A group of agricultural colleges buys by joint tender. It needs a training drone on which future spray pilots learn to fly before they touch a loaded sprayer: an electric multirotor that carries a small practice payload. Students fly it from grass, land it badly and put it away in a cupboard. One student must make it ready without tools. College staff must be able to replace a blade or a motor with hand tools.

A fault in one motor's circuit must still leave enough lift to land. Nose and tail must be told apart at 50 m.

The colleges own six-cell packs of 22.2 V and 16 Ah, 195 × 76 × 64 mm and 1.95 kg, with QS8 plugs. Pulling the plug by hand must isolate the craft. Their payloads clamp to two 10 mm round bars.

The maker is a light-engineering and electronics firm. Its own shop and suppliers cover machining, sheet metal, printing, forging, casting, extrusion, plastics, rubber, composites, welding, finishing and circuit boards.

| Target | Limit |
|---|---|
| Volume | 1,500 a year |
| Frame class | 1 m between opposite rotors |
| Span, rotors turning | 1.7 m at most |
| Stored | within 650 × 650 × 650 mm |
| Mass with pack | 9 kg at most |
| Payload | 3 kg, bars at 143 mm centres |
| Free height under the bars | 270 mm at least |
| Hover without payload | 20 min at 850 W, a fifth of the charge left |
| Full thrust | 1.6 times loaded weight at least |
| Landing on grass | 1 m/s with payload, no damage |
| Weather | light rain, 0 to 40 °C |

# The design

**What the field and the cupboard ask**

I estimate 7.3 kg with the pack, so 10.3 kg loaded, or 101 N. Three loads follow: full thrust at the end of an arm, a hard landing, and the payload in that landing. For the landing I allow 13 mm of give, about 4 mm in the legs and the rest in sockets, floor and turf. In a steady descent at 1 m/s the rotors still carry the weight, so the legs take only the stop: 1²/0.013 = 77 m/s², or 10.3 × 77 / 4 = 200 N each. Pack and payload also press with their own weight, which makes 87 m/s² for them.

**Six rotors on a one-metre circle**

Four rotors on this circle could have 650 mm propellers and hover more cheaply, but one dead motor brings the craft down. Eight need a third more motors, hinges and leads. With six, the motor opposite a dead one can be throttled back, and the other four still give 4 × 32 = 128 N against 101 N.

Neighbouring rotors stand 522 mm apart. Propellers of 470 mm leave 52 mm between discs and span 1,510 mm overall.

**Arms that thrust cannot fold**

The arms must shrink to fit the cupboard. Unplugged arms mean six power connectors opened every day. Arms swung sideways reach 400 mm from hinges only 163 mm apart, so each lies across its neighbours.

I fold them straight down. The hinge lies 26 mm under the tube's axis, so thrust presses the joint shut: 32 N × 370 mm = 11.8 N m. If the lock is left loose, the 5 mm pivot takes about 280 N and the arm stays up while it lifts. It can drop with its rotor turning at touchdown, so a switch at each root must bar starting until the sleeve is home, at the cost of six more leads. This need is missed so far. What has to be worked out is a sealed switch that tells a tight sleeve from one a quarter turn short, which stands only 0.75 mm further out, and its way into the flight controller.

The lock is a union nut on a 34 × 3 trapezoidal thread. Five turns by hand free it. It draws the knuckle's collar against the root, which removes play and holds the arm on landing. Root and knuckle are A380 die castings, machined where they fit.

The arm is a bought carbon tube, 25 × 23 mm. At the knuckle's end it sees 32 × 310 = 9.9 N m, or 23 MPa over 435 mm³. Aluminium would also hold, but adds about 0.15 kg over six arms.

**Blades and motors**

A rigid propeller turned along the folded arm would reach 235 mm below a rotor axis that folds to about 95 mm above the ground. So each blade pivots on a 6 mm dowel, held at both ends. At full speed a blade pulls an estimated 870 N, or 13 MPa across its eye of (18 − 6.2) × 5.7 mm, with an estimated peak of 43 MPa at the edge of the hole. Blades are moulded in PA6-GF30, one tool for each hand.

A geared motor could be smaller but adds wear, so the motor drives directly. Per rotor:

- Unloaded hover takes 0.25 N m at 4,200 rpm. Loaded hover takes 0.25 × 10.3 / 7.3 = 0.35 N m, against 0.45 N m rated.
- Full thrust takes 0.66 N m at 6,800 rpm, against 0.8 N m peak, so it is for bursts only.
- At 340 rpm a volt, 6,800 rpm uses 20 of the 22.2 V, so full thrust falls as the pack empties.

Two 686 bearings, 11.5 mm between centres, carry the shaft. The base, bell and shaft are turned, because their fits decide how true the rotor runs.

**A shut pod at the end of each arm**

Controllers in the body would need three motor wires down each arm and would heat one closed box. I put each in its own die-cast pod. The deck is closed, and air cools the motor above it. The cap is the heat sink: a finned platen presses a soft pad under the transistors. I estimate 49 K over the air at peak current.

**Standing tall enough to fold**

Leg height comes from the arms as much as from the payload. Folded, the pods hang 57 mm above the ground, so the body's underside stands at 452 mm. The legs splay 19 degrees to skids 462 mm apart, and the side arms fold between the legs of each pair.

Each leg is an 18 × 1 mm 6061-T6 tube. At the socket's mouth 200 N acts on a 134 mm lever: 27 N m over 215 mm³ is 124 MPa, under half of yield. Sockets and tees are moulded, while legs and skids are sawn and drilled.

**Tub, tray and bars**

Open laminate plates would be light but let rain in. The body is a moulded PA6-GF30 tub, 52 mm deep, under a PC-ABS canopy on a foam gasket. Ribs that reach 26 mm above its underside tie the left legs to the right. A 2 mm phenolic plate ties the arm roots at the rim. Its 170 mm opening lets the flight controller's platform lift out.

The bars' 143 mm centres set the tray's width at 131 mm. Tray sides and floor are laser-cut and bent 5052, which suits 1,500 sets. In a hard landing each 10 × 1 mm bar takes 3 × 87 / 2 = 130 N mid-way between clips 176 mm apart: 5.7 N m over 58 mm³, or 99 MPa.

**Current and slack**

Six motors at 29 A draw 174 A, inside the battery plug's 180 A peak. Each arm has its own 40 A fuse. A main fuse rated close to 174 A could stop all six rotors at once. Without one, the leads ahead of the board are protected only by their routing and insulation, and that is a miss. A short there could set the pack alight, so a fuse must sit at the battery socket, rated far enough above 174 A that an arm's fuse blows first. Its rating, its power to break the pack's short-circuit current and its place have to be worked out, for the main leads bend at a radius of 21 mm and leave little room for its terminals.

Power and signal leads run inside the tubes. Folding draws about 45 mm of lead, which comes from a loop in the body. The arm's plug passes through the tube, over its cross pin, so a finished pod goes on with its leads attached.

**Building and mending**

Roots, power board and leg sockets go on the bare tub first, then legs, tray and skids. Motors and pods are built on the bench. Each tube is bonded and pinned in its knuckle and hinged to its root; the lock sleeve and pod follow. Electronics, canopy, propellers and pack come last.

A propeller comes off with two screws. A pod needs one set screw and two clamp screws, but its plug lies under the canopy and platform, so changing a pod with its motor opens the body.

**Check against the brief**

- Volume: the processes suit 1,500 a year; tooling is not costed.
- Frame class: met, 1.04 m.
- Span: met, 1.51 m.
- Stored size: met, about 580 × 530 × 560 mm.
- Mass: met on the 7.3 kg estimate. It could reach 8.0 kg when every piece is weighed, still inside 9 kg.
- Payload and bars: met, 3 kg at 143 mm centres.
- Free height: met, 307 mm under the bars' end caps.
- Hover: missed at the 8.0 kg that the pieces may reach, with about 17 min. At 7.3 kg it would be 355 Wh × 0.8 / 850 W = 20 min, with no margin, and that too is to be tested. Up to 0.7 kg, and whatever fuse and switches add, must come out of the craft without its pack, and from which pieces has to be worked out, or the colleges be asked whether 17 min will do.
- Thrust: 192 / 101 = 1.9 on paper, about 1.7 at 21 V. At 8.0 kg, or 108 N loaded, it would be 1.8, and about 1.6 at 21 V, with no margin, so thrust too wants that weight out. To be tested.
- Landing: to be tested. The weakest place is the fillet between leg socket and flange, at an estimated 86 MPa in glass-filled nylon. That is for a level landing without drift. The bending from skids that drag sideways, and the strength of damp nylon at 40 °C, must be worked out, and the fillet enlarged if they ask it.
- Weather: to be tested. Body and pods are sealed or drained, but the motor bearings have only their shields and must give way to rubber-sealed ones of the same size. At 40 °C the transistors would reach about 89 °C at peak current.
- One motor circuit lost: lift is there on a full pack, 128 N against 101 N, but not shown at 8.0 kg and 21 V, where it would be about 115 N against 108 N. Hovering on four takes about 0.52 N m a motor against 0.45 N m rated, so how long the windings bear it has to be worked out. Control in yaw is to be tested.
- Nose and tail: two orange front arms, red front skid ends and a tail lamp; 50 m is to be tested.
- Isolation and pack: met, by the plug under the tail and a tray 216 mm long, 126 mm wide inside and 105 mm high over its pad.
- No tools to make ready: to be tested. Everything opens by hand, but each lock sleeve wants about 4 N m. On a plain 40 mm grip that is 100 N at the rim, which is much for some students, so the sleeve has two moulded wings, 80 mm across. Pressed 30 mm from the axis, each takes 4 / 0.06 = 67 N. Trials with students must show whether that reach is enough. Rubber friction washers hold an unlocked arm with an estimated 1.6 N m against about 1.5 N m of weight, so a worn arm will droop; thicker washers or a catch must be designed in.
- Repair with hand tools: met; a blade comes out after two hub screws and two blade screws, and a motor is changed with its pod.

The model that follows has no fuse at the battery socket, no switches at the roots, no rubber-sealed motor bearings, no thicker washers or catch at the folds and none of the weight taken out. The first four hold up its release; so does the weight, unless the colleges take the shorter flight and thrust proves enough at 21 V.

design.py (build123d, millimetres) builds the pieces and their assembly, and ends with product, the parts list, where each made piece names the folder of its shop programs. Its other words: bodies: what moves as one, the first standing still; joins: how the copies of a body hold; joints: a tree, each at 0 in the pose drawn; flexible: thin and springy; stops: copies that meet at the end of a range; cables: drawn only; order: each copy with the way it comes from, and how far; show: about six seconds of the product at work; carries: the load of its use; yearly: how many are made in a year; spec: the ratings, loads, sizes and flows of such a product; drives: what moves each axis; tools: tool points with their payload; balances: it walks, flies, swims or balances. Part 1 of 3:

FILE: design.py
"""Folding hexacopter: a moulded body, six screw-locked arms with direct-drive rotors, a battery tray and two skids."""

import functools
import math

from build123d import *


# Body. The nose points to -y; the outline is one quarter of the rim, from the side arm to the tail.
BODY_Z = 452
BODY_H = 52
BODY_WALL = 3
BODY_FLOOR = 2.5
DRAFT = 1
FACE_R = 154
FACE_HALF = 30
WAIST = (106, 45)
NOSE = [(44, 146), (33, 157), (16, 160)]
RIB_W, RIB_TOP, RIB_SIDE, RIB_END = 1.8, 9, 14, 140
BEAM_W, BEAM_TOP, BEAM_DRAFT, BEAM_WELL_Y = 2.6, 26, 0.7, 52  # deep ribs that tie the left legs to the right
BOSS_D = 8.5
WELL_W, WELL_L, WELL_H = 84, 110, 9  # recess for the power board
WINDOW_W, WINDOW_L = 70, 88
CABLE_PORT_D, CABLE_PORT_Z = 22, -24
INSERT_D, INSERT_L, INSERT_HOLE_L = 4, 6, 7.2  # M3 heat-set insert
M3_CLEAR, M3_CORE, M4_CLEAR = 3.4, 2.5, 4.5
RIM_Z = BODY_Z + BODY_H

# Canopy. Its crown is a dome with a raised spine; low wings cover the side arms.
GASKET_T, GASKET_SET = 3, 2
CANOPY_WALL = 2
CROWN_H, CROWN_SIDE_FALL, CROWN_END_FALL = 47, 12, 28
SPINE_HALF, SPINE_END_HALF, SPINE_H, SPINE_FLANK = 38, 27, 6, 9
SHOULDER_X, WING_X, WING_H, WING_TIP_H = 86, 106, 20, 15
SKIRT_H, SKIRT_LEAN, BROW_R = 4, 17, 5
CANOPY_SCREW_R, SCREW_WELL_D, SEAL_WASHER_T = 135, 7.4, 0.5
CANOPY_Z = RIM_Z + GASKET_SET

# Inside the body
PLATE_T, BAY_D = 2, 170
PLATE_SCREW_Y = 17
BRACKET_T, BRACKET_W, BRACKET_REACH, BRACKET_FOOT = 3, 52, 128, 4
BRACKET_PORT_D = CABLE_PORT_D + 2  # the body's plastic keeps the leads off its edge
PLATFORM_W, PLATFORM_L, POST_L = 120, 80, 40
POST_AT, POST_FLATS, POST_STUD, POST_UNDERCUT = (54, 32), 5.5, 6, 0.75
BOARD_T = 1.6
POWER_BOARD_W, POWER_BOARD_L = 80, 106
BOARD_SCREW_AT = (35, 48)
OUTLET_R, OUTLET_PITCH, OUTLET_H, PLUG_H = 29, 7.2, 12, 11  # Amass XT60
FEED_AT, TAP_AT = (6, 40), (3, -38)  # solder holes of the battery and power module leads
FEED_HOLE, MAIN_LEAD_D = 5, 6.5  # 8 AWG in silicone
COVER_W, COVER_L, COVER_T, COVER_DISH = 94, 140, 2, 4
COVER_SCREW_AT = (25, 64)
INLET_Y, INLET_W, INLET_L, INLET_SCREW_X, INLET_PITCH = 120, 34, 16, 23, 16  # QS8
INLET_H, INLET_FLANGE_T, BATTERY_PLUG_L = 12, 2.5, 28
LIGHT_D, LIGHT_L, LIGHT_Z = 10, 12, 28
FC_SIZE, RECEIVER_SIZE, SUPPLY_SIZE, MODULE_X = (48, 72, 20), (24, 44, 11), (24, 44, 13), 42
GPS_D, GPS_H, GPS_Y = 50, 15, -112  # in the nose, where its compass is far from the pack's leads
PLATFORM_Z = BODY_Z + RIB_TOP + POST_L
POWER_BOARD_Z = BODY_Z + WELL_H - BOARD_T

# Arm. Its frame has x outward along the tube, with the origin over the fold pivot.
ARM_R, ARM_Z, DIHEDRAL = 160, 480, 7
ARM_L = 370
PIVOT_DROP, PIVOT_D, FOLD = 26, 5, 90
FLANGE_T, FLANGE_W, FLANGE_UP, FLANGE_DOWN = 4, 54, 23, 26
ROOT_SCREW_Y, ROOT_SCREW_Z = 21.5, (-13, -42)  # down from the rim
STUB_X, BUTT_X, STUB_BORE = 7, 22, 26
LOCK_D, LOCK_LEAD, LOCK_TURNS = 34, 3, 5  # a stub trapezoidal thread
LOCK_DEPTH, LOCK_FLANK, LOCK_TIP, LOCK_CLEAR = 1.2, 15, 1.3, 0.2
RELIEF_W = 1.5 * LOCK_LEAD
EAR_R, EAR_HALF, SLOT_W = 6.5, 12.3, 12.4
TONGUE_W, TONGUE_TOP, TONGUE_BOTTOM, EYE_R = 12, -1.5, -14.5, 6
TONGUE_WEB, TONGUE_FLANGE, HEEL_L, HEEL_HALF = 4.6, 3.3, 9.2, 2
DAMPER_D, DAMPER_BORE, DAMPER_T, DAMPER_SUNK = 12, 5.3, 1.5, 1  # rubber washers, squeezed by a fifth
EAR_LEAD_L, EAR_LEAD_W = 2, 0.8  # the ears' lead-in for them
COLLAR_D, COLLAR_L, SHANK_D, KNUCKLE_END, KNUCKLE_BORE = 31.6, 6, 28.8, 60, 22.6
SHANK_NOSE_D, SHANK_NOSE_L = 26, 3  # a cone that lifts the loose sleeve off the tube
TUBE_D, TUBE_BORE, TUBE_X, TUBE_L = 25, 23, 30, 304
TUBE_PIN_D, TUBE_PIN_L, TUBE_PIN_X, TUBE_PIN_Z = 3, 28, 52, -2  # under the axis, so that the arm's plug passes over it
SLEEVE_X, SLEEVE_L, SLEEVE_D, SLEEVE_TIP_D, SLEEVE_TAPER = 8, 59, 39.6, 32.8, 19
SLEEVE_WING_R, SLEEVE_WING_W, SLEEVE_WING_L = 40, 4, 18  # two wings, for 4 N m by hand
FLUTES, FLUTE_W, FLUTE_DEEP = 10, 6, 0.8
BAND_X, BAND_L, BAND_T = 101, 188, 0.3
# The leads in an arm, as (y, z, diameter): plus, minus, signal and aerial
LEADS = [(3.6, 4.5, 3.4), (-3.6, 4.5, 3.4), (0, 2.7, 2.2), (0, 7.4, 1.8)]
GROMMET_T, GROMMET_GRIP, GROMMET_SLIT = 3, 0.1, 0.3
LOOP_X, POWER_LOOP_Y, SIGNAL_LOOP_Y = (80, 112), (0, 32), (8, 30)  # a turn of slack in the body

# Pod, about the point where the motor's axis meets the arm's
POD_D, POD_HALF, POD_WALL, DECK_T = 63, 15, 2.2, 2.5
CLAMP_D, CLAMP_END = 29.6, -81
CLAMP_EAR_HALF, CLAMP_EAR_Z, CLAMP_SLIT = 7.5, -23.5, 3
CLAMP_SCREW_X, CLAMP_SCREW_Z, CLAMP_SEAT_Y = (-73, -52), -18.5, 7
POD_PORT_D, POD_SEAT_D, POD_MOUTH_D = 20, TUBE_D + 0.05, 26.4
DOG_X, DOG_D, DOG_L, DOG_SCREW_L, DOG_PAD_D = -46, 2.5, 1.2, 5, 8  # ISO 4028 M4, whose point clocks the pod on its tube
POD_BOSS_R, POD_BOSS_D, POD_TAP_L = 24.5, 6.4, 6
VENT_R, VENT_W, VENT_ARC = 22.5, 6, 32
CAP_Z, CAP_T, CAP_CHAMFER = -17.5, 1.8, 0.4
CAP_LIP_H = 2.7  # over the seal's seat
CAP_SEAL_T, CAP_SEAL_SET, WEEP_D, WEEP_X = 1.5, 1.1, 2.6, -23
HEAT_PAD_L, HEAT_PAD_W, HEAT_PAD_T, HEAT_PAD_SET = 32, 11, 2, 1.6
AERIAL_D, AERIAL_L = 13, 46
AERIAL_HOLE, SMA_D, SMA_L, FERRULE_TOP = 6.5, 6.35, 5.5, 13  # SMA bulkhead, 1/4-36
ESC_D, ESC_Z, ESC_HOLE, ESC_TURN = 57, -11, 8, -30
ESC_FEED_X, ESC_SIGNAL_X = -20, -13
FET_PITCH, FET_Y = 5.8, 14  # the row of six transistors
PHASE_TURN, PHASE_PITCH, PHASE_W, PHASE_L, PHASE_SOCKET_H = 60, 3.5, 12, 5.3, 12  # Amass MR30
PHASE_SEAL_T, PHASE_SEAL_W = 2, 1.8
POD_SEAT_X = TUBE_X + TUBE_L + GROMMET_T - ARM_L

# Motor, from its mounting face
BELL_D, BELL_TOP, BELL_RIM = 58, 21.5, 20
BASE_GAP, BASE_T, PILOT_D, PILOT_L = 1.5, 3.5, 18, 1.5  # air enters and rain leaves by the gap under the flange
MOTOR_SCREW_R, BASE_HUB_D, BASE_HUB_H = 15, 36, 4.5
COLUMN_D, COLUMN_TOP, SEAT_D = 20, 15, 23
BEARING_BORE, BEARING_D, BEARING_W = 6, 13, 5  # 686
BEARING_RACES = (8.2, 8.66)
BEARING_WAY, BEARING_SEAT_D = 11, BEARING_D + 0.02  # the rings are set with retaining compound
STATOR_D, STATOR_Z, STATOR_H, SLOTS, COIL_END = 51, 7, 8, 24, 1.7
POLES, MAGNET_T = 28, 2
PACK_VOLTS, MOTOR_AMPS, MOTOR_PEAK_AMPS = 22.2, 16, 29
YOKE_BORE, YOKE_Z, YOKE_TOP, BELL_UNDER = 55.6, 4.2, 18.8, 17.3
BELL_WINDOWS, BELL_WINDOW_R, SPOKE_W = 6, (14, 24.5), 5
SPACER_D = 8
SHAFT_HEAD_D, SHAFT_HEAD_H, SHAFT_TAIL = 8, 2.5, 2.7
SHIM_T, CLIP_T, CLIP_GROOVE_D = 0.5, 0.7, 5  # DIN 6799
PRESS, BOND = 0.025, 0.06  # on the diameter: a ground shaft in a reamed hole, and a turned seat for adhesive

# Propeller
HUB_L, HUB_W, HUB_T, HUB_PLATE_T, HUB_SCREW_X = 56, 16, 6, 2, 8
BLADE_PIVOT_X, BLADE_PIN_D, BLADE_TOE = 20, 6, 3.5
HUB_GAP, ROOT_R = 8, 9
PIN_TAP_L, PIN_HOLE_L, PIN_PRESS = 7, 10, 0.02  # ISO 8735, tapped M4
WASHER_T, SPRING_GAP = 1, 1.3  # a nylon washer under a blade's root and two disc springs over it
DISC_D, DISC_BORE, DISC_T, DISC_FREE = 12.5, 6.2, 0.35, 0.8  # DIN 2093 C
HUB_H = HUB_T + HUB_GAP + HUB_PLATE_T
ROOT_T = HUB_GAP - WASHER_T - SPRING_GAP
# From the pivot: station, leading edge, trailing edge, thickness, thickness of the edges, pitch angle
BLADE_ROWS = [(10, ROOT_R, -ROOT_R, ROOT_T, ROOT_T, 0), (22, 10, -13, 4.6, 2.8, 9), (37, 12, -19, 3.6, 1.1, 16), (58, 13, -23, 3.3, 0.9, 17),
              (86, 12, -21, 2.9, 0.9, 13), (120, 10.5, -17, 2.4, 0.9, 10), (158, 8.5, -13, 1.9, 0.9, 8), (192, 6.5, -10, 1.5, 0.9, 6.5),
              (215, 3, -7, 1.2, 0.9, 6)]
BLADE_SPANS = (BLADE_ROWS[:3], BLADE_ROWS[2:])  # the shank and the aerofoil
HUB_BLOCK_X = BLADE_PIVOT_X - ROOT_R / math.cos(math.radians(BLADE_TOE)) - HUB_W / 2 * math.tan(math.radians(BLADE_TOE))
BLADE_Z = POD_HALF + BELL_TOP + HUB_T + WASHER_T + ROOT_T / 2
HOLDER_X = (163, 164, 173, 177, 176, 180)  # pushed on by hand
HOLDER_T, HOLDER_W, HOLDER_UP, HOLDER_DOWN = 12, 64, 61, 32
HOLDER_SLOT, HOLDER_GRIP, HOLDER_MOUTH = (42, 6), 22, (17, 30)

# Landing gear
SKID_X, SKID_D, SKID_L, GEAR_WALL = 231, 20, 432, 1
FOOT_D, FOOT_L, FOOT_END = 30, 72, 6
LEG_Y, LEG_D, LEG_L, LEG_START, SPLAY = 54, 18, 442, 12, 19
TEE_WALL, TEE_L, TEE_H, TEE_GAP = 2.5, 40, 40, 0.4
TEE_EAR_AT, TEE_EAR_D, TEE_EAR_H, TEE_PIN_Y = (14, 33), 8.4, 6, 21
SOCKET_D, SOCKET_L, SOCKET_BOLT_Z, BOLT_SEAT = 24.6, 52, -42, 13
SOCKET_FLANGE_X, SOCKET_FLANGE_HALF, SOCKET_FLANGE_T = (-13, 20), 23, 4.5
SOCKET_FILLET = 3  # between barrel and flange
SOCKET_DISH_X, SOCKET_DISH_D, SOCKET_DISH_H = 1.5, 19, 2.5  # keeps the wall even behind the fillet
SOCKET_SCREW_X, SOCKET_SCREW_Y = (-7.5, 14.5), 17.5
SKID_Z = FOOT_D / 2
LEG_RUN = (BODY_Z - SKID_Z) / math.cos(math.radians(SPLAY))
LEG_TOP_X = SKID_X - LEG_RUN * math.sin(math.radians(SPLAY))
SOCKET_SEAT_Z = LEG_START + LEG_L - LEG_RUN

# Tray
SIDE_T, FLOOR_T, TRAY_HALF, TRAY_L, TRAY_TOP_L, TRAY_H, TRAY_LIP = 2.5, 1.5, 65.5, 216, 160, 130, 18
TRAY_SCREW_X, TRAY_SCREW_Y = 53, (-71.5, 0, 71.5)
TRAY_FLOOR_Z, TRAY_SKIRT, TRAY_BOLT_Y, TRAY_BOLT_Z = 339, 15, 88, 330
TRUSS_HALF, TRUSS_TOP, TRUSS_FOOT, TRUSS_W = 50, 14, 80, 11
RAIL_D, RAIL_L, RAIL_FRONT, RAIL_CAP_D, RAIL_CAP_L = 10, 252, -112, 19, 20
CLIP_BAND, CLIP_REACH, CLIP_W, CLIP_GRIP = 1.2, 13, 10, 0.2  # nylon P-clip 10
RAIL_PIN_D, RAIL_PIN_L = 3, 14  # a pin inside each clip keeps the rail from sliding
PACK_W, PACK_L, PACK_H, PAD_T = 76, 195, 64, 2
STRAP_Y, STRAP_W, STRAP_T = 45, 20, 1.5
RAIL_X, RAIL_Z = TRAY_HALF + CLIP_BAND + (RAIL_D - CLIP_GRIP) / 2, TRAY_BOLT_Z - CLIP_REACH
RAIL_PIN_Y = TRAY_BOLT_Y - (CLIP_W + RAIL_PIN_D) / 2 - 0.3
PACK_Z = TRAY_FLOOR_Z + PAD_T

# Frames of the arm on +x: the body's face, with x outward and z = 0 at the rim, and the arm itself
FACE = Pos(FACE_R, 0, RIM_Z) * Rot(0, DRAFT, 0)
ARM = Pos(ARM_R, 0, ARM_Z) * Rot(0, -DIHEDRAL, 0)
ROOT_FACE = ARM.inverse() * FACE
ROOT_BACK = Plane(ROOT_FACE * Plane.YZ.location)
OUTWARD = Rot(0, 90, 0)  # turns a part's z along x
BOTTOM = (Align.CENTER, Align.CENTER, Align.MIN)
TOP = (Align.CENTER, Align.CENTER, Align.MAX)


def tan(degrees):
    return math.tan(math.radians(degrees))


def turned(x, y, degrees):
    c, s = math.cos(math.radians(degrees)), math.sin(math.radians(degrees))
    return x * c - y * s, x * s + y * c


def corners(x, y):
    return [(x, y), (-x, y), (-x, -y), (x, -y)]


def all_round(quarter):
    """The whole of an outline that is symmetric about both axes, anticlockwise."""
    half = quarter + [(-x, y) for x, y in reversed(quarter)]
    return half + [(-x, -y) for x, y in half]


def inset(points, by):
    """An anticlockwise outline with every side moved in."""
    moved = []
    for a, b, c in zip(points[-1:] + points, points, points[1:] + points[:1]):
        u, v = (Vector(b) - Vector(a)).normalized(), (Vector(c) - Vector(b)).normalized()
        k = by / (1 + u.dot(v))
        moved.append((b[0] - k * (u.Y + v.Y), b[1] + k * (u.X + v.X)))
    return moved


def rounded(points, radius):
    with BuildSketch(mode=Mode.PRIVATE) as sketch:
        Polygon(*points, align=None)
        fillet(sketch.vertices(), radius)
    return sketch.sketch


def lathe_section(points):
    """Half a section, as (radius, height), for a revolve about z."""
    with BuildSketch(Plane.XZ, mode=Mode.PRIVATE) as sketch:
        Polygon(*points, align=None)
    return sketch.sketch


def along_x(points):
    """Half a section, as (x, radius), for a revolve about x."""
    with BuildSketch(mode=Mode.PRIVATE) as sketch:
        Polygon(*points, align=None)
    return sketch.sketch


def tube(outside, bore, length):
    with BuildPart(mode=Mode.PRIVATE) as part:
        with BuildSketch():
            Circle(outside / 2)
            Circle(bore / 2, mode=Mode.SUBTRACT)
        extrude(amount=length)
    return part.part


LOBES = [(FACE_R, FACE_HALF), WAIST, turned(FACE_R, -FACE_HALF, 60), turned(FACE_R, FACE_HALF, 60)]
RIM = all_round(LOBES + NOSE)
SOCKET_SCREWS = [(x, y) for x in SOCKET_SCREW_X for y in (-SOCKET_SCREW_Y, SOCKET_SCREW_Y)]
ROOT_SCREWS = [(y, z) for z in ROOT_SCREW_Z for y in (-ROOT_SCREW_Y, ROOT_SCREW_Y)]
LEG_INSERTS = [p for x, y in SOCKET_SCREWS for p in corners(LEG_TOP_X + x, LEG_Y + y)]
INLET_SCREWS = [(-INLET_SCREW_X, INLET_Y), (INLET_SCREW_X, INLET_Y)]
TRAY_SCREWS = [(x, y) for x in (TRAY_SCREW_X, -TRAY_SCREW_X) for y in TRAY_SCREW_Y]
FLOOR_INSERTS = LEG_INSERTS + TRAY_SCREWS + corners(*COVER_SCREW_AT) + INLET_SCREWS
TAIL = Pos(0, 0, BODY_H) * Rot(0, 0, 90) * Pos(NOSE[-1][1], 0, 0) * Rot(0, DRAFT, 0) * Pos(0, 0, LIGHT_Z - BODY_H) * OUTWARD


# Body and canopy

def rim_section(z, by, radius):
    """The body's drafted outline at a height above its underside, moved in."""
    return Pos(0, 0, z) * rounded(inset(RIM, by + (BODY_H - z) * tan(DRAFT)), radius)


INNER_X, OUTER_X = (LEG_TOP_X + x for x in SOCKET_SCREW_X)
NEAR_Y, FAR_Y = LEG_Y - SOCKET_SCREW_Y, LEG_Y + SOCKET_SCREW_Y


def in_each_quarter(ribs):
    return [pair for a, b in ribs for pair in zip(corners(*a), corners(*b))]


def body_ribs():
    """The floor's low ribs from end to end."""
    well_x, lobe_r, nose_y = WELL_W / 2 + 1, 122, INLET_Y + 16
    quarter = [((well_x, RIB_SIDE), (RIB_END, RIB_SIDE))]
    for y in (-RIB_SIDE, RIB_SIDE):
        start = (FAR_Y - y / 2) / math.sin(math.radians(60))
        quarter.append((turned(start, y, 60), turned(RIB_END, y, 60)))
    quarter.append((turned(lobe_r, -RIB_SIDE, 60), turned(lobe_r, RIB_SIDE, 60)))
    ribs = in_each_quarter(quarter)
    for s in (-1, 1):
        ribs += [((s * x, -NEAR_Y), (s * x, NEAR_Y)) for x in (INNER_X, OUTER_X)]
        ribs += [((s * lobe_r, -RIB_SIDE), (s * lobe_r, RIB_SIDE))]
        ribs += [((-44, s * 100), (44, s * 100)), ((0, s * FAR_Y), (0, s * 100)), ((-40, s * nose_y), (40, s * nose_y))]
    return ribs


def body_beams():
    """A box of deep ribs over each leg's screws, and two beams from wall to wall through each pair of boxes."""
    well_x, side_x = WELL_W / 2 + 1, WAIST[0] - 3
    near = [(side_x + 0.6, WAIST[1] - 2), (OUTER_X, NEAR_Y), (INNER_X, NEAR_Y), (well_x, BEAM_WELL_Y)]
    beams = in_each_quarter([*zip(near, near[1:]), *[((x, NEAR_Y), (x, FAR_Y)) for x in (INNER_X, OUTER_X)]])
    return beams + [((-x, s * y), (x, s * y)) for x, y in ((side_x, FAR_Y), (well_x, BEAM_WELL_Y)) for s in (-1, 1)]


def rib_place(a, b):
    """The middle of a rib with its heading, and its length."""
    run = Vector(b) - Vector(a)
    return Location((Vector(a) + Vector(b)) / 2, math.degrees(math.atan2(run.Y, run.X))), run.length


FACE_HOLES = [(Pos(0, 0, -BODY_Z) * Rot(0, 0, 60 * k) * FACE * Pos(0, y, z) * OUTWARD, d) for k in range(6)
              for y, z, d in [(0, CABLE_PORT_Z, CABLE_PORT_D), *[(*at, M3_CLEAR) for at in ROOT_SCREWS]]] + [(TAIL, LIGHT_D + 0.2)]


def body_moulding():
    """The body before its walls are drilled."""
    with BuildPart(mode=Mode.PRIVATE) as body:
        loft([rim_section(0, 2, 3), rim_section(2, 0, 3), rim_section(BODY_H, 0, 3)], ruled=True)
        with BuildPart(mode=Mode.SUBTRACT) as room:
            loft([rim_section(BODY_FLOOR, BODY_WALL, 1.5), rim_section(BODY_H + 1, BODY_WALL, 1.5)], ruled=True)
            fillet(room.edges().group_by(Axis.Z)[0], 1.2)
        with BuildSketch(Plane.XY.offset(1)):
            RectangleRounded(WELL_W + 2 * BODY_FLOOR, WELL_L + 2 * BODY_FLOOR, 6)
        extrude(amount=WELL_H + BODY_FLOOR - 1, taper=DRAFT)
        with BuildSketch(Plane.XY.offset(1), mode=Mode.PRIVATE) as ribs:
            for place, length in [rib_place(*ends) for ends in body_ribs()]:
                with Locations(place):
                    Rectangle(length, RIB_W + 0.2)
        extrude(ribs.sketch, amount=RIB_TOP - 2, taper=DRAFT)
        with BuildPart():
            for place, length in [rib_place(*ends) for ends in body_beams()]:
                with BuildSketch(Plane(place).offset(1)):
                    Rectangle(length + 0.6, BEAM_W)
                extrude(amount=BEAM_TOP - 1, taper=BEAM_DRAFT)
        with Locations(*[(x, y, 1) for x, y in FLOOR_INSERTS + corners(*POST_AT)]):
            Cone(BOSS_D / 2 + 0.15, BOSS_D / 2, RIB_TOP - 1, align=BOTTOM)
        with Locations(*[(x, y, WELL_H + 1) for x, y in corners(*BOARD_SCREW_AT)]):
            Cone(BOSS_D / 2 + 0.15, BOSS_D / 2, INSERT_L + 1, align=BOTTOM)
        with BuildSketch():
            RectangleRounded(WELL_W, WELL_L, 4)
        extrude(amount=WELL_H, taper=DRAFT, mode=Mode.SUBTRACT)
        with BuildSketch():
            RectangleRounded(WINDOW_W, WINDOW_L, 12)
            with Locations((0, INLET_Y)):
                RectangleRounded(INLET_W + 0.4, INLET_L + 0.4, 1)
            with Locations(*corners(*POST_AT), *corners(*BOARD_SCREW_AT)):
                Circle(INSERT_D / 2)
        extrude(amount=BODY_H / 2, mode=Mode.SUBTRACT)
        with Locations(*FLOOR_INSERTS):
            Cylinder(INSERT_D / 2, INSERT_HOLE_L, align=BOTTOM, mode=Mode.SUBTRACT)
    return body.part


def make_body():
    with BuildPart() as body:
        add(body_moulding())
        for size in {d for _, d in FACE_HOLES}:
            with Locations(*[place for place, d in FACE_HOLES if d == size]):
                Cylinder(size / 2, 2 * BODY_WALL + 1, mode=Mode.SUBTRACT)
    return body.part


def crown_section(y, wall):
    """The canopy's top across the craft at y; with a wall, its underside."""
    along = abs(y) / NOSE[-1][1]
    spine = SPINE_HALF - (SPINE_HALF - SPINE_END_HALF) * along ** 2 - 0.3 * wall
    shoulder, wing, tip = SHOULDER_X - 0.3 * wall, WING_X - 0.3 * wall, FACE_R + 6
    drop = CROWN_END_FALL * along ** 2.2 + 1.05 * wall

    def dome(x, rise=0):
        return Vector(x, y, CROWN_H + rise - CROWN_SIDE_FALL * (abs(x) / 100) ** 2.4 - drop)

    def flat(x):
        return Vector(x, y, WING_H - (WING_H - WING_TIP_H) * (x - WING_X) / (FACE_R - WING_X) - 0.3 * drop - 0.7 * wall)

    def blend(a, lead, b, tail):
        reach = (b.X - a.X) / 3
        return Edge.make_bezier(a, a + lead * reach / lead.X, b - tail * reach / tail.X, b)

    flank = spine + SPINE_FLANK
    right = [blend(dome(spine, SPINE_H), dome(spine + 1) - dome(spine), dome(flank), dome(flank + 1) - dome(flank)),
             Edge.make_spline([dome(flank + (shoulder - flank) * k / 3) for k in range(4)]),
             blend(dome(shoulder), dome(shoulder + 1) - dome(shoulder), flat(wing), flat(tip) - flat(wing)),
             Edge.make_line(flat(wing), flat(tip)), Edge.make_line(flat(tip), (tip, y, -20))]
    top = Edge.make_spline([dome(spine * k / 2, SPINE_H) for k in range(-2, 3)])
    return Wire([top, *right, Edge.make_line((tip, y, -20), (-tip, y, -20)), *[e.mirror(Plane.YZ) for e in reversed(right)]])


@functools.cache
def canopy_form(wall):
    """The canopy as a solid; with a wall, the room inside it."""
    high = CROWN_H + SPINE_H + 2
    with BuildPart(mode=Mode.PRIVATE) as form:
        loft([Pos(0, 0, z) * rounded(inset(RIM, wall * 1.05 + by), radius - wall / 2) for z, by, radius in
              ((-wall, 0, 3), (SKIRT_H, 0.2, 3), (high, 0.2 + (high - SKIRT_H) * tan(SKIRT_LEAN), 9))], ruled=True)
        add(Solid.make_loft([crown_section(41 * k, wall) for k in range(-4, 5)]), mode=Mode.INTERSECT)
        crown = [edge for face in form.faces() if face.bounding_box().min.Z > SKIRT_H + 1 for edge in face.edges()]
        fillet([edge for edge in crown if crown.count(edge) == 1], BROW_R - wall)
    return form.part


@functools.cache
def canopy_outside():
    with BuildPart(mode=Mode.PRIVATE) as outside:
        add(canopy_form(0))
        with Locations((0, 0, CANOPY_WALL)), PolarLocations(CANOPY_SCREW_R, 6):
            Cone(SCREW_WELL_D / 2, SCREW_WELL_D / 2 + 40 * tan(DRAFT), 40, align=BOTTOM, mode=Mode.SUBTRACT)
        with PolarLocations(CANOPY_SCREW_R, 6):
            Cylinder(M3_CLEAR / 2, 3 * CANOPY_WALL, mode=Mode.SUBTRACT)
    return outside.part


@functools.cache
def canopy_room():
    with BuildPart(mode=Mode.PRIVATE) as room:
        add(canopy_form(CANOPY_WALL))
        with PolarLocations(CANOPY_SCREW_R, 6):
            Cone(SCREW_WELL_D / 2 + 1.5, SCREW_WELL_D / 2 + 1.5 + 40 * tan(DRAFT), 40, align=BOTTOM, mode=Mode.SUBTRACT)
    return room.part


def make_canopy():
    with BuildPart() as canopy:
        add(canopy_outside())
        add(canopy_room(), mode=Mode.SUBTRACT)
    return canopy.part


def make_gasket():
    """Squeezed by a third, it keeps rain out of the rim's seam; the body breathes through its bottom cover."""
    with BuildPart() as gasket:
        with BuildSketch():
            add(rounded(inset(RIM, 0.2), 3))
            add(rounded(inset(RIM, BODY_WALL + 0.4), 1.5), mode=Mode.SUBTRACT)
        extrude(amount=GASKET_T)
    return gasket.part


def make_bottom_cover():
    """Shallow dish under the power board."""
    with BuildPart() as cover:
        with BuildSketch():
            RectangleRounded(COVER_W, COVER_L, 10)
        extrude(amount=-COVER_T)
        with BuildSketch(Plane.XY.offset(-COVER_T)):
            RectangleRounded(WELL_W, WELL_L, 12)
        extrude(amount=-COVER_DISH, taper=30)
        with BuildSketch():
            RectangleRounded(WELL_W - COVER_T, WELL_L - COVER_T, 11)
        extrude(amount=-COVER_DISH, taper=30, mode=Mode.SUBTRACT)
        with BuildSketch():
            with Locations(*corners(*COVER_SCREW_AT)):
                Circle(M3_CLEAR / 2)
            with GridLocations(34, 12, 2, 6):
                SlotOverall(22, 3)  # vents and drains
        extrude(amount=-COVER_T - COVER_DISH, mode=Mode.SUBTRACT)
    return cover.part


PLATE_SCREWS = [turned(CANOPY_SCREW_R, y, 60 * k) for k in range(6) for y in (-PLATE_SCREW_Y, PLATE_SCREW_Y)]
CANOPY_SCREWS = [turned(CANOPY_SCREW_R, 0, 60 * k) for k in range(6)]


def make_top_plate():
    """Ties the six arm roots together."""
    with BuildPart() as plate:
        with BuildSketch():
            add(rounded(inset(all_round(LOBES + [(NOSE[1][0], NOSE[0][1] - 1)]), BODY_WALL + 1.5), 5))
            Circle(BAY_D / 2, mode=Mode.SUBTRACT)
            with Locations(*PLATE_SCREWS, *CANOPY_SCREWS):
                Circle(M3_CLEAR / 2, mode=Mode.SUBTRACT)
        extrude(amount=PLATE_T)
    return plate.part


def make_platform():
    """Carries the flight controller; it comes off to reach the arms' plugs."""
    with BuildPart() as platform:
        with BuildSketch():
            RectangleRounded(PLATFORM_W, PLATFORM_L, 6)
            with Locations(*corners(*POST_AT)):
                Circle(M3_CLEAR / 2, mode=Mode.SUBTRACT)
        extrude(amount=PLATE_T)
    return platform.part


def angle_section(points, thickness):
    """Section of a bent sheet whose outside runs anticlockwise through the points; the inner radius is one thickness."""
    def across(a, b):
        way = (Vector(b) - Vector(a)).normalized()
        return Vector(-way.Y, way.X) * thickness

    inside = [tuple(Vector(points[0]) + across(*points[:2]))[:2], *inset(points, thickness)[1:-1], tuple(Vector(points[-1]) + across(*points[-2:]))[:2]]
    with BuildSketch(mode=Mode.PRIVATE) as section:
        Polygon(*points, *reversed(inside), align=None)
        for knees, radius in ((inside, thickness), (points, 2 * thickness)):
            fillet([section.vertices().sort_by_distance(Vector(p))[0] for p in knees[1:-1]], radius)
    return section.sketch


BRACKET_TOP = GASKET_SET - PLATE_T
BRACKET_LOW = BODY_FLOOR + BRACKET_FOOT / 2 - BODY_H
BRACKET_LINE = [(-BODY_WALL + z * tan(DRAFT), z) for z in (BRACKET_LOW, BRACKET_TOP)] + [(BRACKET_REACH - FACE_R, BRACKET_TOP)]


def make_root_bracket():
    """Backs an arm face and carries the top plate; its origin is on the rim."""
    with BuildPart() as bracket:
        extrude(Plane.XZ * angle_section(BRACKET_LINE, BRACKET_T), amount=BRACKET_W / 2, both=True)
        with BuildSketch(Plane(Rot(0, DRAFT, 0) * Plane.YZ.location)):
            with Locations((0, CABLE_PORT_Z)):
                Circle(BRACKET_PORT_D / 2)
            with Locations(*ROOT_SCREWS):
                Circle(1.5)  # M3
        extrude(amount=-BODY_WALL - BRACKET_T - 1, mode=Mode.SUBTRACT)
        with Locations(*[(CANOPY_SCREW_R - FACE_R, y, BRACKET_TOP) for y in (-PLATE_SCREW_Y, 0, PLATE_SCREW_Y)]):
            Cylinder(1.5, 3 * BRACKET_T, mode=Mode.SUBTRACT)  # M3
    return bracket.part


def make_power_board():
    with BuildPart() as board:
        with BuildSketch():
            RectangleRounded(POWER_BOARD_W, POWER_BOARD_L, 4)
            with Locations(*corners(*BOARD_SCREW_AT)):
                Circle(1.6, mode=Mode.SUBTRACT)
            with PolarLocations(OUTLET_R, 6), GridLocations(0, OUTLET_PITCH, 1, 2):
                Circle(2.25, mode=Mode.SUBTRACT)
            with Locations(*corners(*FEED_AT)[:2]):
                Circle(FEED_HOLE / 2, mode=Mode.SUBTRACT)
        extrude(amount=BOARD_T)
    return board.part


# Fold and lock

COLLAR_X = BUTT_X + COLLAR_L
STUB_ROOT_D, STUB_GROOVE_X = LOCK_D - 2 * LOCK_DEPTH, BUTT_X - 0.5
STOP_Z = HEEL_HALF - PIVOT_DROP
PIVOT = Pos(0, 0, -PIVOT_DROP) * Rot(90, 0, 0)


def beyond_butt():
    """All that lies outboard of the butt faces, which meet in a shallow vee."""
    back = BUTT_X + LOCK_D * tan(1.3)
    with BuildPart(mode=Mode.PRIVATE) as room:
        with BuildSketch():
            Polygon((BUTT_X, 0), (back, -LOCK_D), (2 * KNUCKLE_END, -LOCK_D), (2 * KNUCKLE_END, LOCK_D), (back, LOCK_D), align=None)
        extrude(amount=LOCK_D, both=True)
    return room.part


def thread_groove(bottom, mouth):
    """One right-handed turn of the lock's groove about z, between two radii."""
    half = LOCK_TIP / 2 + abs(mouth - bottom) * tan(LOCK_FLANK)
    with BuildPart(mode=Mode.PRIVATE) as groove:
        with BuildLine() as path:
            Helix(LOCK_LEAD, LOCK_LEAD, bottom)
        with BuildSketch(Plane.XZ):
            Polygon((bottom, -LOCK_TIP / 2), (mouth, -half), (mouth, half), (bottom, LOCK_TIP / 2), align=None)
        sweep(path=path.line, is_frenet=True)
    return groove.part


def root_casting():
    """The arm root as it leaves the die, which opens along x."""
    back, front, ear_foot, core = -12, BUTT_X + 1, -PIVOT_DROP - EAR_R, SLOT_W / 2 - 0.5
    with BuildPart(mode=Mode.PRIVATE) as casting:
        with BuildSketch(Plane.YZ.offset(back)):
            with Locations((0, (FLANGE_UP - FLANGE_DOWN) / 2)):
                RectangleRounded(FLANGE_W + 0.4, FLANGE_UP + FLANGE_DOWN + 0.4, 6)
        extrude(amount=16, taper=1.5)
        split(bisect_by=ROOT_BACK.offset(FLANGE_T), keep=Keep.BOTTOM)
        revolve(along_x([(back, 0), (back, LOCK_D / 2 + 1.9), (front, LOCK_D / 2 + 0.3), (front, 0)]), Axis.X)
        fillet(casting.faces().filter_by(ROOT_BACK).sort_by(SortBy.AREA)[-1].inner_wires()[0].edges(), 1)
        with BuildPart():
            with BuildSketch(Plane.XZ) as ear:
                Polygon((back, ear_foot - 0.4), (EAR_R, ear_foot + 0.1), (EAR_R, -10), (back, -10), align=None)
                fillet(ear.vertices().sort_by_distance((EAR_R, ear_foot, 0))[0], EAR_R - 0.5)
            extrude(amount=2 * EAR_HALF, both=True)
            with BuildSketch():
                Polygon(*[(x, s * (EAR_HALF - x * tan(1.5))) for x, s in ((back, -1), (STUB_X, -1), (STUB_X, 1), (back, 1))], align=None)
            extrude(amount=-40, mode=Mode.INTERSECT)
        split(bisect_by=ROOT_BACK, keep=Keep.TOP)
        revolve(along_x([(back, 0), (back, STUB_BORE / 2 - 1.1), (front, STUB_BORE / 2), (front, 0)]), Axis.X, mode=Mode.SUBTRACT)
        with BuildSketch():
            Polygon((0.5 - EAR_R, 1 - core), (front, -core), (front, core), (0.5 - EAR_R, core - 1), align=None)
        extrude(amount=-40, mode=Mode.SUBTRACT)
        with BuildSketch(Plane.XY.offset(EAR_R + 0.5 - PIVOT_DROP)):  # lead-in for the friction washers
            flare = [(EAR_R + n * EAR_LEAD_L, SLOT_W / 2 + (n + 1) * EAR_LEAD_W) for n in (-2, 1)]
            Polygon(*[(x, -y) for x, y in flare], *reversed(flare), align=None)
        extrude(amount=-20, mode=Mode.SUBTRACT)
        add(beyond_butt(), mode=Mode.SUBTRACT)
    return casting.part


# The turned outside of the stub, as (x, diameter): relief, thread and lead-in
STUB_LINE = [(STUB_X, STUB_ROOT_D - 0.2), (STUB_X + RELIEF_W, STUB_ROOT_D - 0.2), (STUB_X + RELIEF_W, LOCK_D), (BUTT_X - 1, LOCK_D), (BUTT_X + 1, LOCK_D - 4)]


def make_arm_root():
    with BuildPart() as root:
        add(root_casting())
        revolve(along_x([*[(x, d / 2) for x, d in STUB_LINE], (BUTT_X + 1, LOCK_D), (STUB_X, LOCK_D)]), Axis.X, mode=Mode.SUBTRACT)
        with Locations((-EAR_R, 0, 0)):
            Box(40, SLOT_W, 40, align=(Align.MIN, Align.CENTER, Align.MAX), mode=Mode.SUBTRACT)
        with Locations((0, 0, STOP_Z)):
            Box(40, SLOT_W, 20, align=TOP, mode=Mode.SUBTRACT)  # its roof stops the knuckle's heel
        groove = thread_groove(STUB_ROOT_D / 2, LOCK_D / 2 + LOCK_CLEAR)
        for turn in range(LOCK_TURNS):
            add(Pos(STUB_GROOVE_X - turn * LOCK_LEAD, 0, 0) * OUTWARD * groove, mode=Mode.SUBTRACT)
        with Locations(PIVOT):
            Cylinder(PIVOT_D / 2 + 0.01, 3 * EAR_HALF, mode=Mode.SUBTRACT)
        with Locations(*[ROOT_FACE * Pos(0, y, z) * OUTWARD for y, z in ROOT_SCREWS]):
            Cylinder(M3_CLEAR / 2, 3 * FLANGE_T, mode=Mode.SUBTRACT)
    return root.part


def knuckle_casting():
    """The knuckle as it leaves the die, which parts at y = 0; a slide forms the shank and the bore."""
    eye, floor, wall = -PIVOT_DROP, TUBE_X + 0.4, BUTT_X + 5.4
    with BuildPart(mode=Mode.PRIVATE) as casting:
        with BuildSketch(Plane.XZ) as tongue:
            Polygon((BUTT_X + 1, TONGUE_BOTTOM), (BUTT_X + 1, TONGUE_TOP), (-EYE_R, TONGUE_TOP), (-EYE_R, eye), (-HEEL_HALF, eye), (-HEEL_HALF, eye - HEEL_L),
                    (HEEL_HALF, eye - HEEL_L), (EAR_R, eye - HEEL_HALF), (EAR_R, TONGUE_BOTTOM), align=None)
            with Locations((0, eye)):
                Circle(EYE_R)
            for at, radius in (((-EYE_R, TONGUE_TOP), 10), ((-HEEL_HALF, eye - EYE_R), 0.8), ((HEEL_HALF, eye - HEEL_L), 2), ((EAR_R, eye - HEEL_HALF), 4),
                               ((EAR_R, TONGUE_BOTTOM), 3.5)):
                fillet(tongue.vertices().sort_by_distance(Vector(at))[0], radius)
        extrude(amount=TONGUE_W / 2, both=True, taper=1.5)
        with BuildSketch(Plane.XZ.offset(TONGUE_W / 2), mode=Mode.PRIVATE) as pocket:
            top, low, back, front = TONGUE_TOP - TONGUE_FLANGE, TONGUE_BOTTOM + TONGUE_FLANGE, TONGUE_FLANGE - EYE_R, EAR_R - TONGUE_FLANGE
            Polygon((BUTT_X - 0.5, low), (BUTT_X - 0.5, top), (back, top), (back, eye + EYE_R), (front, eye + EYE_R), (front, low), align=None)
            fillet(pocket.vertices().sort_by_distance((back, top, 0))[0], 7)
            fillet([v for v in pocket.vertices() if v.X > front - 0.1 and v.Y < low + 0.1 or v.X > BUTT_X - 1 or v.Y < low - 5], 1.5)
        with BuildPart(mode=Mode.PRIVATE) as hollows:  # they leave an I-section, a seat for a friction washer and a cored eye
            extrude(pocket.sketch, amount=(TONGUE_WEB - TONGUE_W) / 2, taper=3)
            fillet(hollows.edges().group_by(Axis.Y)[-1], 0.8)
            with Locations(PIVOT * Pos(0, 0, TONGUE_W / 2)):
                Cylinder(DAMPER_D / 2 + 0.8, DAMPER_SUNK, align=TOP)
                Cone(PIVOT_D / 2 - 0.6, PIVOT_D / 2 - 0.3, TONGUE_W / 2, align=TOP)
            mirror(about=Plane.XZ)
        add(hollows.part, mode=Mode.SUBTRACT)
        with BuildPart():
            revolve(along_x([(BUTT_X, 0), (BUTT_X, COLLAR_D / 2), (COLLAR_X + 0.5, COLLAR_D / 2), (COLLAR_X + 0.5, SHANK_D / 2 + 1.1), (KNUCKLE_END, SHANK_D / 2 + 0.3),
                             (KNUCKLE_END, TUBE_D / 2 - 0.3), (floor, TUBE_D / 2 - 0.9), (floor, KNUCKLE_BORE / 2 + 0.15), (wall, KNUCKLE_BORE / 2), (wall, 0)]), Axis.X)
            with BuildSketch(Plane.YZ.offset(BUTT_X)):
                Circle(KNUCKLE_BORE / 2 - 0.3)
                with Locations((0, TONGUE_TOP + 0.4)):
                    Rectangle(KNUCKLE_BORE, KNUCKLE_BORE, align=(Align.CENTER, Align.MAX), mode=Mode.SUBTRACT)
            extrude(amount=wall - BUTT_X, taper=-2, mode=Mode.SUBTRACT)  # the leads and their plugs pass over the tongue
            add(beyond_butt(), mode=Mode.INTERSECT)
    return casting.part


def make_knuckle():
    seat, shank = TUBE_D / 2 + 0.05, SHANK_D / 2  # 0.05 of bond line
    with BuildPart() as knuckle:
        add(knuckle_casting())
        revolve(along_x([(COLLAR_X, LOCK_D), (COLLAR_X, shank), (KNUCKLE_END - SHANK_NOSE_L, shank), (KNUCKLE_END, SHANK_NOSE_D / 2), (KNUCKLE_END, seat + 0.2),
                         (KNUCKLE_END - 0.4, seat), (TUBE_X, seat), (TUBE_X, 0), (KNUCKLE_END + 2, 0), (KNUCKLE_END + 2, LOCK_D)]), Axis.X, mode=Mode.SUBTRACT)
        with Locations(PIVOT):
            Cylinder(PIVOT_D / 2 + 0.025, 2 * TONGUE_W, mode=Mode.SUBTRACT)
        with Locations(Pos(TUBE_PIN_X, 0, TUBE_PIN_Z) * Rot(90, 0, 0)):
            Cylinder(TUBE_PIN_D / 2, 2 * SHANK_D, mode=Mode.SUBTRACT)
    return knuckle.part


SLEEVE_SHOULDER = COLLAR_X - SLEEVE_X
NUT_CORE_D, NUT_D = STUB_ROOT_D + 2 * LOCK_CLEAR, LOCK_D + 2 * LOCK_CLEAR
SLEEVE_BORE = SHANK_D + 0.4
# Screwed home, the sleeve's teeth lie against the outer flanks of the stub's groove
NUT_GROOVE_Z = STUB_GROOVE_X - SLEEVE_X + LOCK_TIP + (LOCK_DEPTH + LOCK_CLEAR) * tan(LOCK_FLANK) - 0.03


def sleeve_moulding():
    """The lock sleeve before it is bored and threaded, from its mouth along z."""
    knee, waist, step = SLEEVE_L - SLEEVE_TAPER, SLEEVE_D / 2 - 0.6, SLEEVE_SHOULDER - 0.3
    with BuildPart(mode=Mode.PRIVATE) as moulding:
        revolve(lathe_section([(NUT_CORE_D / 2 - 0.2, 0), (SLEEVE_D / 2, 0), (waist, knee), (SLEEVE_TIP_D / 2, SLEEVE_L), (SLEEVE_BORE / 2 + 0.4, SLEEVE_L),
                               (SLEEVE_BORE / 2, step), (NUT_CORE_D / 2 - 0.5, step)]), Axis.Z)
        with BuildPart(mode=Mode.PRIVATE) as flute:
            for z, width, floor in ((6, FLUTE_W - 1, SLEEVE_D / 2 - FLUTE_DEEP - 0.2), (SLEEVE_L, FLUTE_W + 1, waist - FLUTE_DEEP - 0.5)):
                with BuildSketch(Plane.XY.offset(z)):
                    with Locations((floor, 0)):
                        Rectangle(4, width, align=(Align.MIN, Align.CENTER))
            loft()
        with PolarLocations(0, FLUTES):
            add(flute.part, mode=Mode.SUBTRACT)
        with BuildSketch():
            with PolarLocations(SLEEVE_WING_R, 2, 90):  # between flutes, and rooted in the wall outside the thread
                RectangleRounded(SLEEVE_WING_R - NUT_D / 2 - 0.8, SLEEVE_WING_W, 1.2, align=(Align.MAX, Align.CENTER))
        extrude(amount=SLEEVE_WING_L, taper=DRAFT)
    return moulding.part


def make_lock_sleeve():
    """A union nut: it screws on the root's stub, and its shoulder draws the knuckle's collar against the butt face."""
    core, relief, thread_end = NUT_CORE_D / 2, NUT_D / 2 + 0.1, SLEEVE_SHOULDER - RELIEF_W
    with BuildPart() as sleeve:
        add(sleeve_moulding())
        revolve(lathe_section([(0, 0), (core + 1, 0), (core, 1), (core, thread_end), (relief, thread_end), (relief, SLEEVE_SHOULDER), (0, SLEEVE_SHOULDER)]),
                Axis.Z, mode=Mode.SUBTRACT)
        groove = thread_groove(NUT_D / 2, core - LOCK_CLEAR)
        for turn in range(LOCK_TURNS + 2):
            add(Pos(0, 0, NUT_GROOVE_Z - turn * LOCK_LEAD) * groove, mode=Mode.SUBTRACT)
    return sleeve.part


def make_arm_tube():
    """Both holes are drilled in one jig, so that the motor's axis stands square to the fold; -x is up."""
    with BuildPart() as arm:
        add(tube(TUBE_D, TUBE_BORE, TUBE_L))
        with Locations(Pos(-TUBE_PIN_Z, 0, TUBE_PIN_X - TUBE_X) * Rot(90, 0, 0)):
            Cylinder(TUBE_PIN_D / 2, 2 * TUBE_D, mode=Mode.SUBTRACT)
        with Locations(Pos(0, 0, ARM_L + DOG_X - TUBE_X) * OUTWARD):
            Cylinder(DOG_D / 2 + 0.025, TUBE_D, align=TOP, mode=Mode.SUBTRACT)
    return arm.part


def make_lead_grommet():
    """Slit to slip over the leads, and shut in between the tube's end and the pod: it closes the pod and takes the pull off the solder joints."""
    with BuildPart() as grommet:
        with BuildSketch():
            Circle(POD_SEAT_D / 2 + 0.2)
            for (y, z, d), heading in zip(LEADS, (90, -90, 0, 180)):
                with Locations(Location((-z, y), heading)):
                    Circle((d - GROMMET_GRIP) / 2, mode=Mode.SUBTRACT)
                    Rectangle(TUBE_D, GROMMET_SLIT, align=(Align.MIN, Align.CENTER), mode=Mode.SUBTRACT)
        extrude(amount=GROMMET_T)
    return grommet.part


# Pod and motor

def vent_slots():
    """Five of six places round the motor's base; the phase plug takes the sixth."""
    with BuildSketch(mode=Mode.PRIVATE) as slots:
        for k in range(1, 6):
            with BuildLine(mode=Mode.PRIVATE) as arc:
                CenterArc((0, 0), VENT_R, PHASE_TURN + 60 * k - VENT_ARC / 2, VENT_ARC)
            SlotArc(arc.wire(), VENT_W)
    return slots.sketch


def phase_outline(grow=0):
    with BuildSketch(mode=Mode.PRIVATE) as outline:
        SlotOverall(PHASE_W + 2 * grow, PHASE_L + 2 * grow)
    return outline.sketch


PHASE_AT = Rot(0, 0, PHASE_TURN - 90) * Pos(0, VENT_R, 0)
HEAT_PAD_AT = Rot(0, 0, ESC_TURN) * Pos(0, FET_Y, 0)
ESC_TOP, DOG_TOP = ESC_Z + BOARD_T, TUBE_D / 2 - DOG_L + DOG_SCREW_L
POD_BOSSES = [turned(POD_BOSS_R, 0, a) for a in (0, 120, 240)]
MOTOR_SCREWS = [turned(MOTOR_SCREW_R, 0, a) for a in (45, 135, 225, 315)]
POD_ROOM_R = POD_D / 2 - 0.4 - POD_WALL


def socket_core():
    """The tube's socket as cast, with its lead-in, and the cable port behind it."""
    with BuildPart(mode=Mode.PRIVATE) as core:
        revolve(along_x([(CLAMP_END, 0), (CLAMP_END, POD_MOUTH_D / 2), (CLAMP_END + 1.5, TUBE_D / 2 - 0.3), (POD_SEAT_X, TUBE_D / 2 - 1.2),
                         (POD_SEAT_X, POD_PORT_D / 2), (-22, POD_PORT_D / 2 - 0.5), (-22, 0)]), Axis.X)
    return core.part

def pod_casting():
    """The pod as it leaves the die, which parts at z = 0; slides form the tube's socket and the screw seats."""
    ceiling = POD_HALF - DECK_T
    with BuildPart(mode=Mode.PRIVATE) as casting:
        revolve(lathe_section([(0, -POD_HALF), (POD_D / 2 - 0.4, -POD_HALF), (POD_D / 2, 0), (POD_D / 2 - 1, POD_HALF), (0, POD_HALF)]), Axis.Z)
        fillet(casting.edges().group_by(Axis.Z)[-1], 1.4)
        with Locations(Pos(CLAMP_END, 0, 0) * OUTWARD):
            Cylinder(CLAMP_D / 2, -CLAMP_END - POD_D / 3, align=BOTTOM)
        with Locations((DOG_X, 0, DOG_TOP)):
            Cone(DOG_PAD_D / 2 + 0.5, DOG_PAD_D / 2, 4, align=TOP)
        for z, first, last, half in ((-10, CLAMP_END + 0.5, -36, CLAMP_EAR_HALF + 0.35), (CLAMP_EAR_Z, CLAMP_END + 3, -46, CLAMP_EAR_HALF)):
            with BuildSketch(Plane.XY.offset(z)):
                with Locations(((first + last) / 2, 0)):
                    RectangleRounded(last - first, 2 * half, 2)
        loft()
        with BuildPart(mode=Mode.SUBTRACT) as room:
            revolve(lathe_section([(0, -POD_HALF), (POD_ROOM_R, -POD_HALF), (POD_ROOM_R - 1, ceiling), (0, ceiling)]), Axis.Z)
            fillet(room.edges().group_by(Axis.Z)[-1], 1)
            with BuildSketch(Plane.XY.offset(ESC_TOP)):
                with PolarLocations(POD_BOSS_R + 3, 3):
                    SlotCenterToCenter(6, POD_BOSS_D)
            extrude(amount=ceiling - ESC_TOP + 1, taper=-1.5, mode=Mode.SUBTRACT)
        add(socket_core(), mode=Mode.SUBTRACT)
        with BuildSketch(Plane.XY.offset(CLAMP_EAR_Z)):
            with Locations((CLAMP_END, 0)):
                SlotOverall(82, CLAMP_SLIT + 0.6)
        extrude(amount=14, taper=2.5, mode=Mode.SUBTRACT)
        with Locations(*[Pos(x, CLAMP_SEAT_Y, CLAMP_SCREW_Z) * Rot(-90, 0, 0) for x in CLAMP_SCREW_X]):
            Cylinder(3.2, 2, align=BOTTOM, mode=Mode.SUBTRACT)
        extrude(Pos(0, 0, ceiling - 0.5) * PHASE_AT * phase_outline(0.25), amount=DECK_T + 1, mode=Mode.SUBTRACT)
    return casting.part


def make_pod():
    """Its deck is shut: the motor's pilot, screws and phase plug fill every hole in it."""
    with BuildPart() as pod:
        add(pod_casting())
        with Locations(Pos(POD_SEAT_X, 0, 0) * OUTWARD):
            Cylinder(POD_SEAT_D / 2, -CLAMP_END, align=TOP, mode=Mode.SUBTRACT)
        with Locations((DOG_X, 0, 0)):
            Cylinder(2, DOG_TOP, align=BOTTOM, mode=Mode.SUBTRACT)  # M4
        with Locations((0, 0, POD_HALF)):
            Cylinder(PILOT_D / 2, 3 * DECK_T, mode=Mode.SUBTRACT)
            with Locations(*MOTOR_SCREWS):
                Cylinder(M3_CLEAR / 2, 3 * DECK_T, mode=Mode.SUBTRACT)
        with Locations(*[Pos(x, 0, CLAMP_SCREW_Z) * Rot(-90, 0, 0) for x in CLAMP_SCREW_X]):
            Cylinder(M3_CLEAR / 2, 10, align=BOTTOM, mode=Mode.SUBTRACT)
            Cylinder(1.5, 10, align=TOP, mode=Mode.SUBTRACT)  # M3
        with Locations(*[(x, y, ESC_TOP) for x, y in POD_BOSSES]):
            Cylinder(1.5, POD_TAP_L, align=BOTTOM, mode=Mode.SUBTRACT)  # M3
            Cylinder(M3_CORE / 2, POD_TAP_L + 2, align=BOTTOM, mode=Mode.SUBTRACT)
    return pod.part


CAP_EDGE_R, CAP_LIP_R, CAP_RIM = POD_D / 2 - 0.4, POD_ROOM_R - 0.25, -POD_HALF - CAP_SEAL_SET - CAP_Z
PLATEN_TOP = ESC_Z - HEAT_PAD_SET - CAP_Z


def make_pod_cap():
    """Closes the pod from below, presses the speed controller on the pod's bosses, and is its heat sink: a finned platen lies under the transistors."""
    edge, lip, rim, post = CAP_EDGE_R, CAP_LIP_R, CAP_RIM, ESC_Z - CAP_Z
    with BuildPart() as cap:
        revolve(lathe_section([(AERIAL_HOLE / 2, 0), (edge - CAP_CHAMFER, 0), (edge - 0.03, CAP_CHAMFER), (edge, rim), (lip, rim),
                               (lip - 0.2, rim + CAP_LIP_H), (lip - 1.5, rim + CAP_LIP_H), (lip - 1.8, CAP_T), (AERIAL_HOLE / 2 + 0.15, CAP_T)]), Axis.Z)
        with BuildSketch(Plane(HEAT_PAD_AT).offset(PLATEN_TOP)):
            RectangleRounded(HEAT_PAD_L, HEAT_PAD_W, 2)
        extrude(amount=1 - PLATEN_TOP, taper=-4)
        floor = cap.faces().filter_by(Plane.XY).filter_by_position(Axis.Z, CAP_T - 0.1, CAP_T + 0.1).sort_by(SortBy.AREA)[-1]
        fillet([e for e in floor.edges() if e.center().length > AERIAL_HOLE], 0.8)
        with Locations((0, 0, 1)), PolarLocations(POD_BOSS_R, 3):
            Cone(POD_BOSS_D / 2 + 0.4, POD_BOSS_D / 2, post - 1, align=BOTTOM)
        with BuildSketch(Plane(HEAT_PAD_AT)):
            with GridLocations(5, 0, 6, 1):
                RectangleRounded(3.2, HEAT_PAD_W - 3, 1.2)
        extrude(amount=PLATEN_TOP - 2, taper=6, mode=Mode.SUBTRACT)
        with Locations(*POD_BOSSES):
            Cone(M3_CLEAR / 2, M3_CLEAR / 2 + 0.4, post, align=BOTTOM, mode=Mode.SUBTRACT)
        with Locations((WEEP_X, 0)):
            Cone(WEEP_D / 2, WEEP_D / 2 + 0.2, CAP_T, align=BOTTOM, mode=Mode.SUBTRACT)  # on the low side
    return cap.part


def make_cap_seal():
    """Soft heat-conducting sheet, squeezed by a quarter: it takes up the board's thickness, seals the cap and passes its heat on to the pod."""
    return tube(2 * CAP_EDGE_R, 2 * CAP_LIP_R, CAP_SEAL_T)


def make_heat_pad():
    """Squeezed by a fifth between the board and the cap's platen."""
    with BuildPart() as pad:
        with BuildSketch():
            RectangleRounded(HEAT_PAD_L, HEAT_PAD_W, 2)
        extrude(amount=HEAT_PAD_T)
    return pad.part


def make_phase_seal():
    """Round the phase plug, squeezed by a quarter between the motor's flange and the deck."""
    with BuildPart() as seal:
        with BuildSketch():
            add(phase_outline(PHASE_SEAL_W))
            add(phase_outline(), mode=Mode.SUBTRACT)
        extrude(amount=PHASE_SEAL_T)
    return seal.part


ESC_SCREWS = [turned(x, y, -ESC_TURN) for x, y in POD_BOSSES]
ESC_FEEDS = [turned(ESC_FEED_X, y, -ESC_TURN) for y, _, _ in LEADS[:2]]
ESC_PHASES = [turned(VENT_R, n * PHASE_PITCH, PHASE_TURN - ESC_TURN) for n in (1, 0, -1)]
PHASE_HOLE = 1.8


def make_speed_controller():
    with BuildPart() as board:
        with BuildSketch():
            Circle(ESC_D / 2)
            Circle(ESC_HOLE / 2, mode=Mode.SUBTRACT)
            for places, d in ((ESC_SCREWS, 3.2), (ESC_FEEDS, 2.5), (ESC_PHASES, PHASE_HOLE)):
                with Locations(*places):
                    Circle(d / 2, mode=Mode.SUBTRACT)
        extrude(amount=BOARD_T)
    return board.part


def make_motor_base():
    upper, lower = COLUMN_TOP - BEARING_W, BEARING_W - PILOT_L
    pilot, column, seat = PILOT_D / 2 - 0.025, COLUMN_D / 2 - 0.02, BEARING_SEAT_D / 2
    with BuildPart() as base:
        revolve(lathe_section([(seat + 0.3, -PILOT_L), (pilot - 0.3, -PILOT_L), (pilot, 0.3 - PILOT_L), (pilot, 0), (BASE_HUB_D / 2, 0),
                               (BASE_HUB_D / 2, BASE_GAP), (BELL_D / 2, BASE_GAP), (BELL_D / 2, BASE_T),
                               (BASE_HUB_D / 2, BASE_T), (BASE_HUB_D / 2, BASE_HUB_H), (SEAT_D / 2, BASE_HUB_H), (SEAT_D / 2, STATOR_Z), (column, STATOR_Z),
                               (column, COLUMN_TOP - 0.5), (column - 0.5, COLUMN_TOP), (seat + 0.3, COLUMN_TOP), (seat, COLUMN_TOP - 0.3), (seat, upper),
                               (BEARING_WAY / 2, upper), (BEARING_WAY / 2, lower), (seat, lower), (seat, 0.3 - PILOT_L)]), Axis.Z)
        extrude(vent_slots(), amount=BASE_T, mode=Mode.SUBTRACT)
        extrude(PHASE_AT * phase_outline(0.05), amount=BASE_T, mode=Mode.SUBTRACT)
        with Locations(*MOTOR_SCREWS):
            Cylinder(1.5, BASE_HUB_H, align=BOTTOM, mode=Mode.SUBTRACT)  # M3
    return base.part


def bell_window():
    """One window between two spokes, on +x."""
    with BuildSketch(mode=Mode.PRIVATE) as window:
        Circle(BELL_WINDOW_R[1])
        Circle(BELL_WINDOW_R[0], mode=Mode.SUBTRACT)
        apex, half = SPOKE_W / 2 / math.sin(math.pi / BELL_WINDOWS), 180 / BELL_WINDOWS
        Polygon((apex, 0), (apex + BELL_D, -BELL_D * tan(half)), (apex + BELL_D, BELL_D * tan(half)), align=None, mode=Mode.INTERSECT)
        fillet(window.vertices(), 2.5)
    return window.sketch


def make_bell():
    spigot, boss = (YOKE_BORE - BOND) / 2, BEARING_RACES[0] / 2
    with BuildPart() as bell:
        revolve(lathe_section([(BEARING_BORE / 2, COLUMN_TOP), (boss, COLUMN_TOP), (boss, BELL_UNDER), (spigot - 0.3, BELL_UNDER), (spigot, BELL_UNDER + 0.3),
                               (spigot, YOKE_TOP), (BELL_D / 2, YOKE_TOP), (BELL_D / 2, BELL_RIM - 0.4), (BELL_D / 2 - 1, BELL_RIM + 0.2),
                               (BELL_WINDOW_R[0] - 1, BELL_TOP), (BEARING_BORE / 2, BELL_TOP)]), Axis.Z)
        with BuildSketch():
            with PolarLocations(0, BELL_WINDOWS):
                add(bell_window())
            with Locations((0, HUB_SCREW_X), (0, -HUB_SCREW_X)):
                Circle(1.5)  # M3
        extrude(amount=BELL_TOP, mode=Mode.SUBTRACT)
    return bell.part


def make_yoke():
    high, bore = YOKE_TOP - YOKE_Z, YOKE_BORE / 2
    with BuildPart() as yoke:
        revolve(lathe_section([(bore, 0), (BELL_D / 2, 0), (BELL_D / 2, high), (bore + 0.3, high), (bore, high - 0.3)]), Axis.Z)
    return yoke.part


CLIP_Z = -PILOT_L - SHIM_T - CLIP_T
SHAFT_END = -PILOT_L - SHAFT_TAIL
JOURNAL_D, SHAFT_SEAT_D = BEARING_BORE - 0.01, BEARING_BORE + PRESS
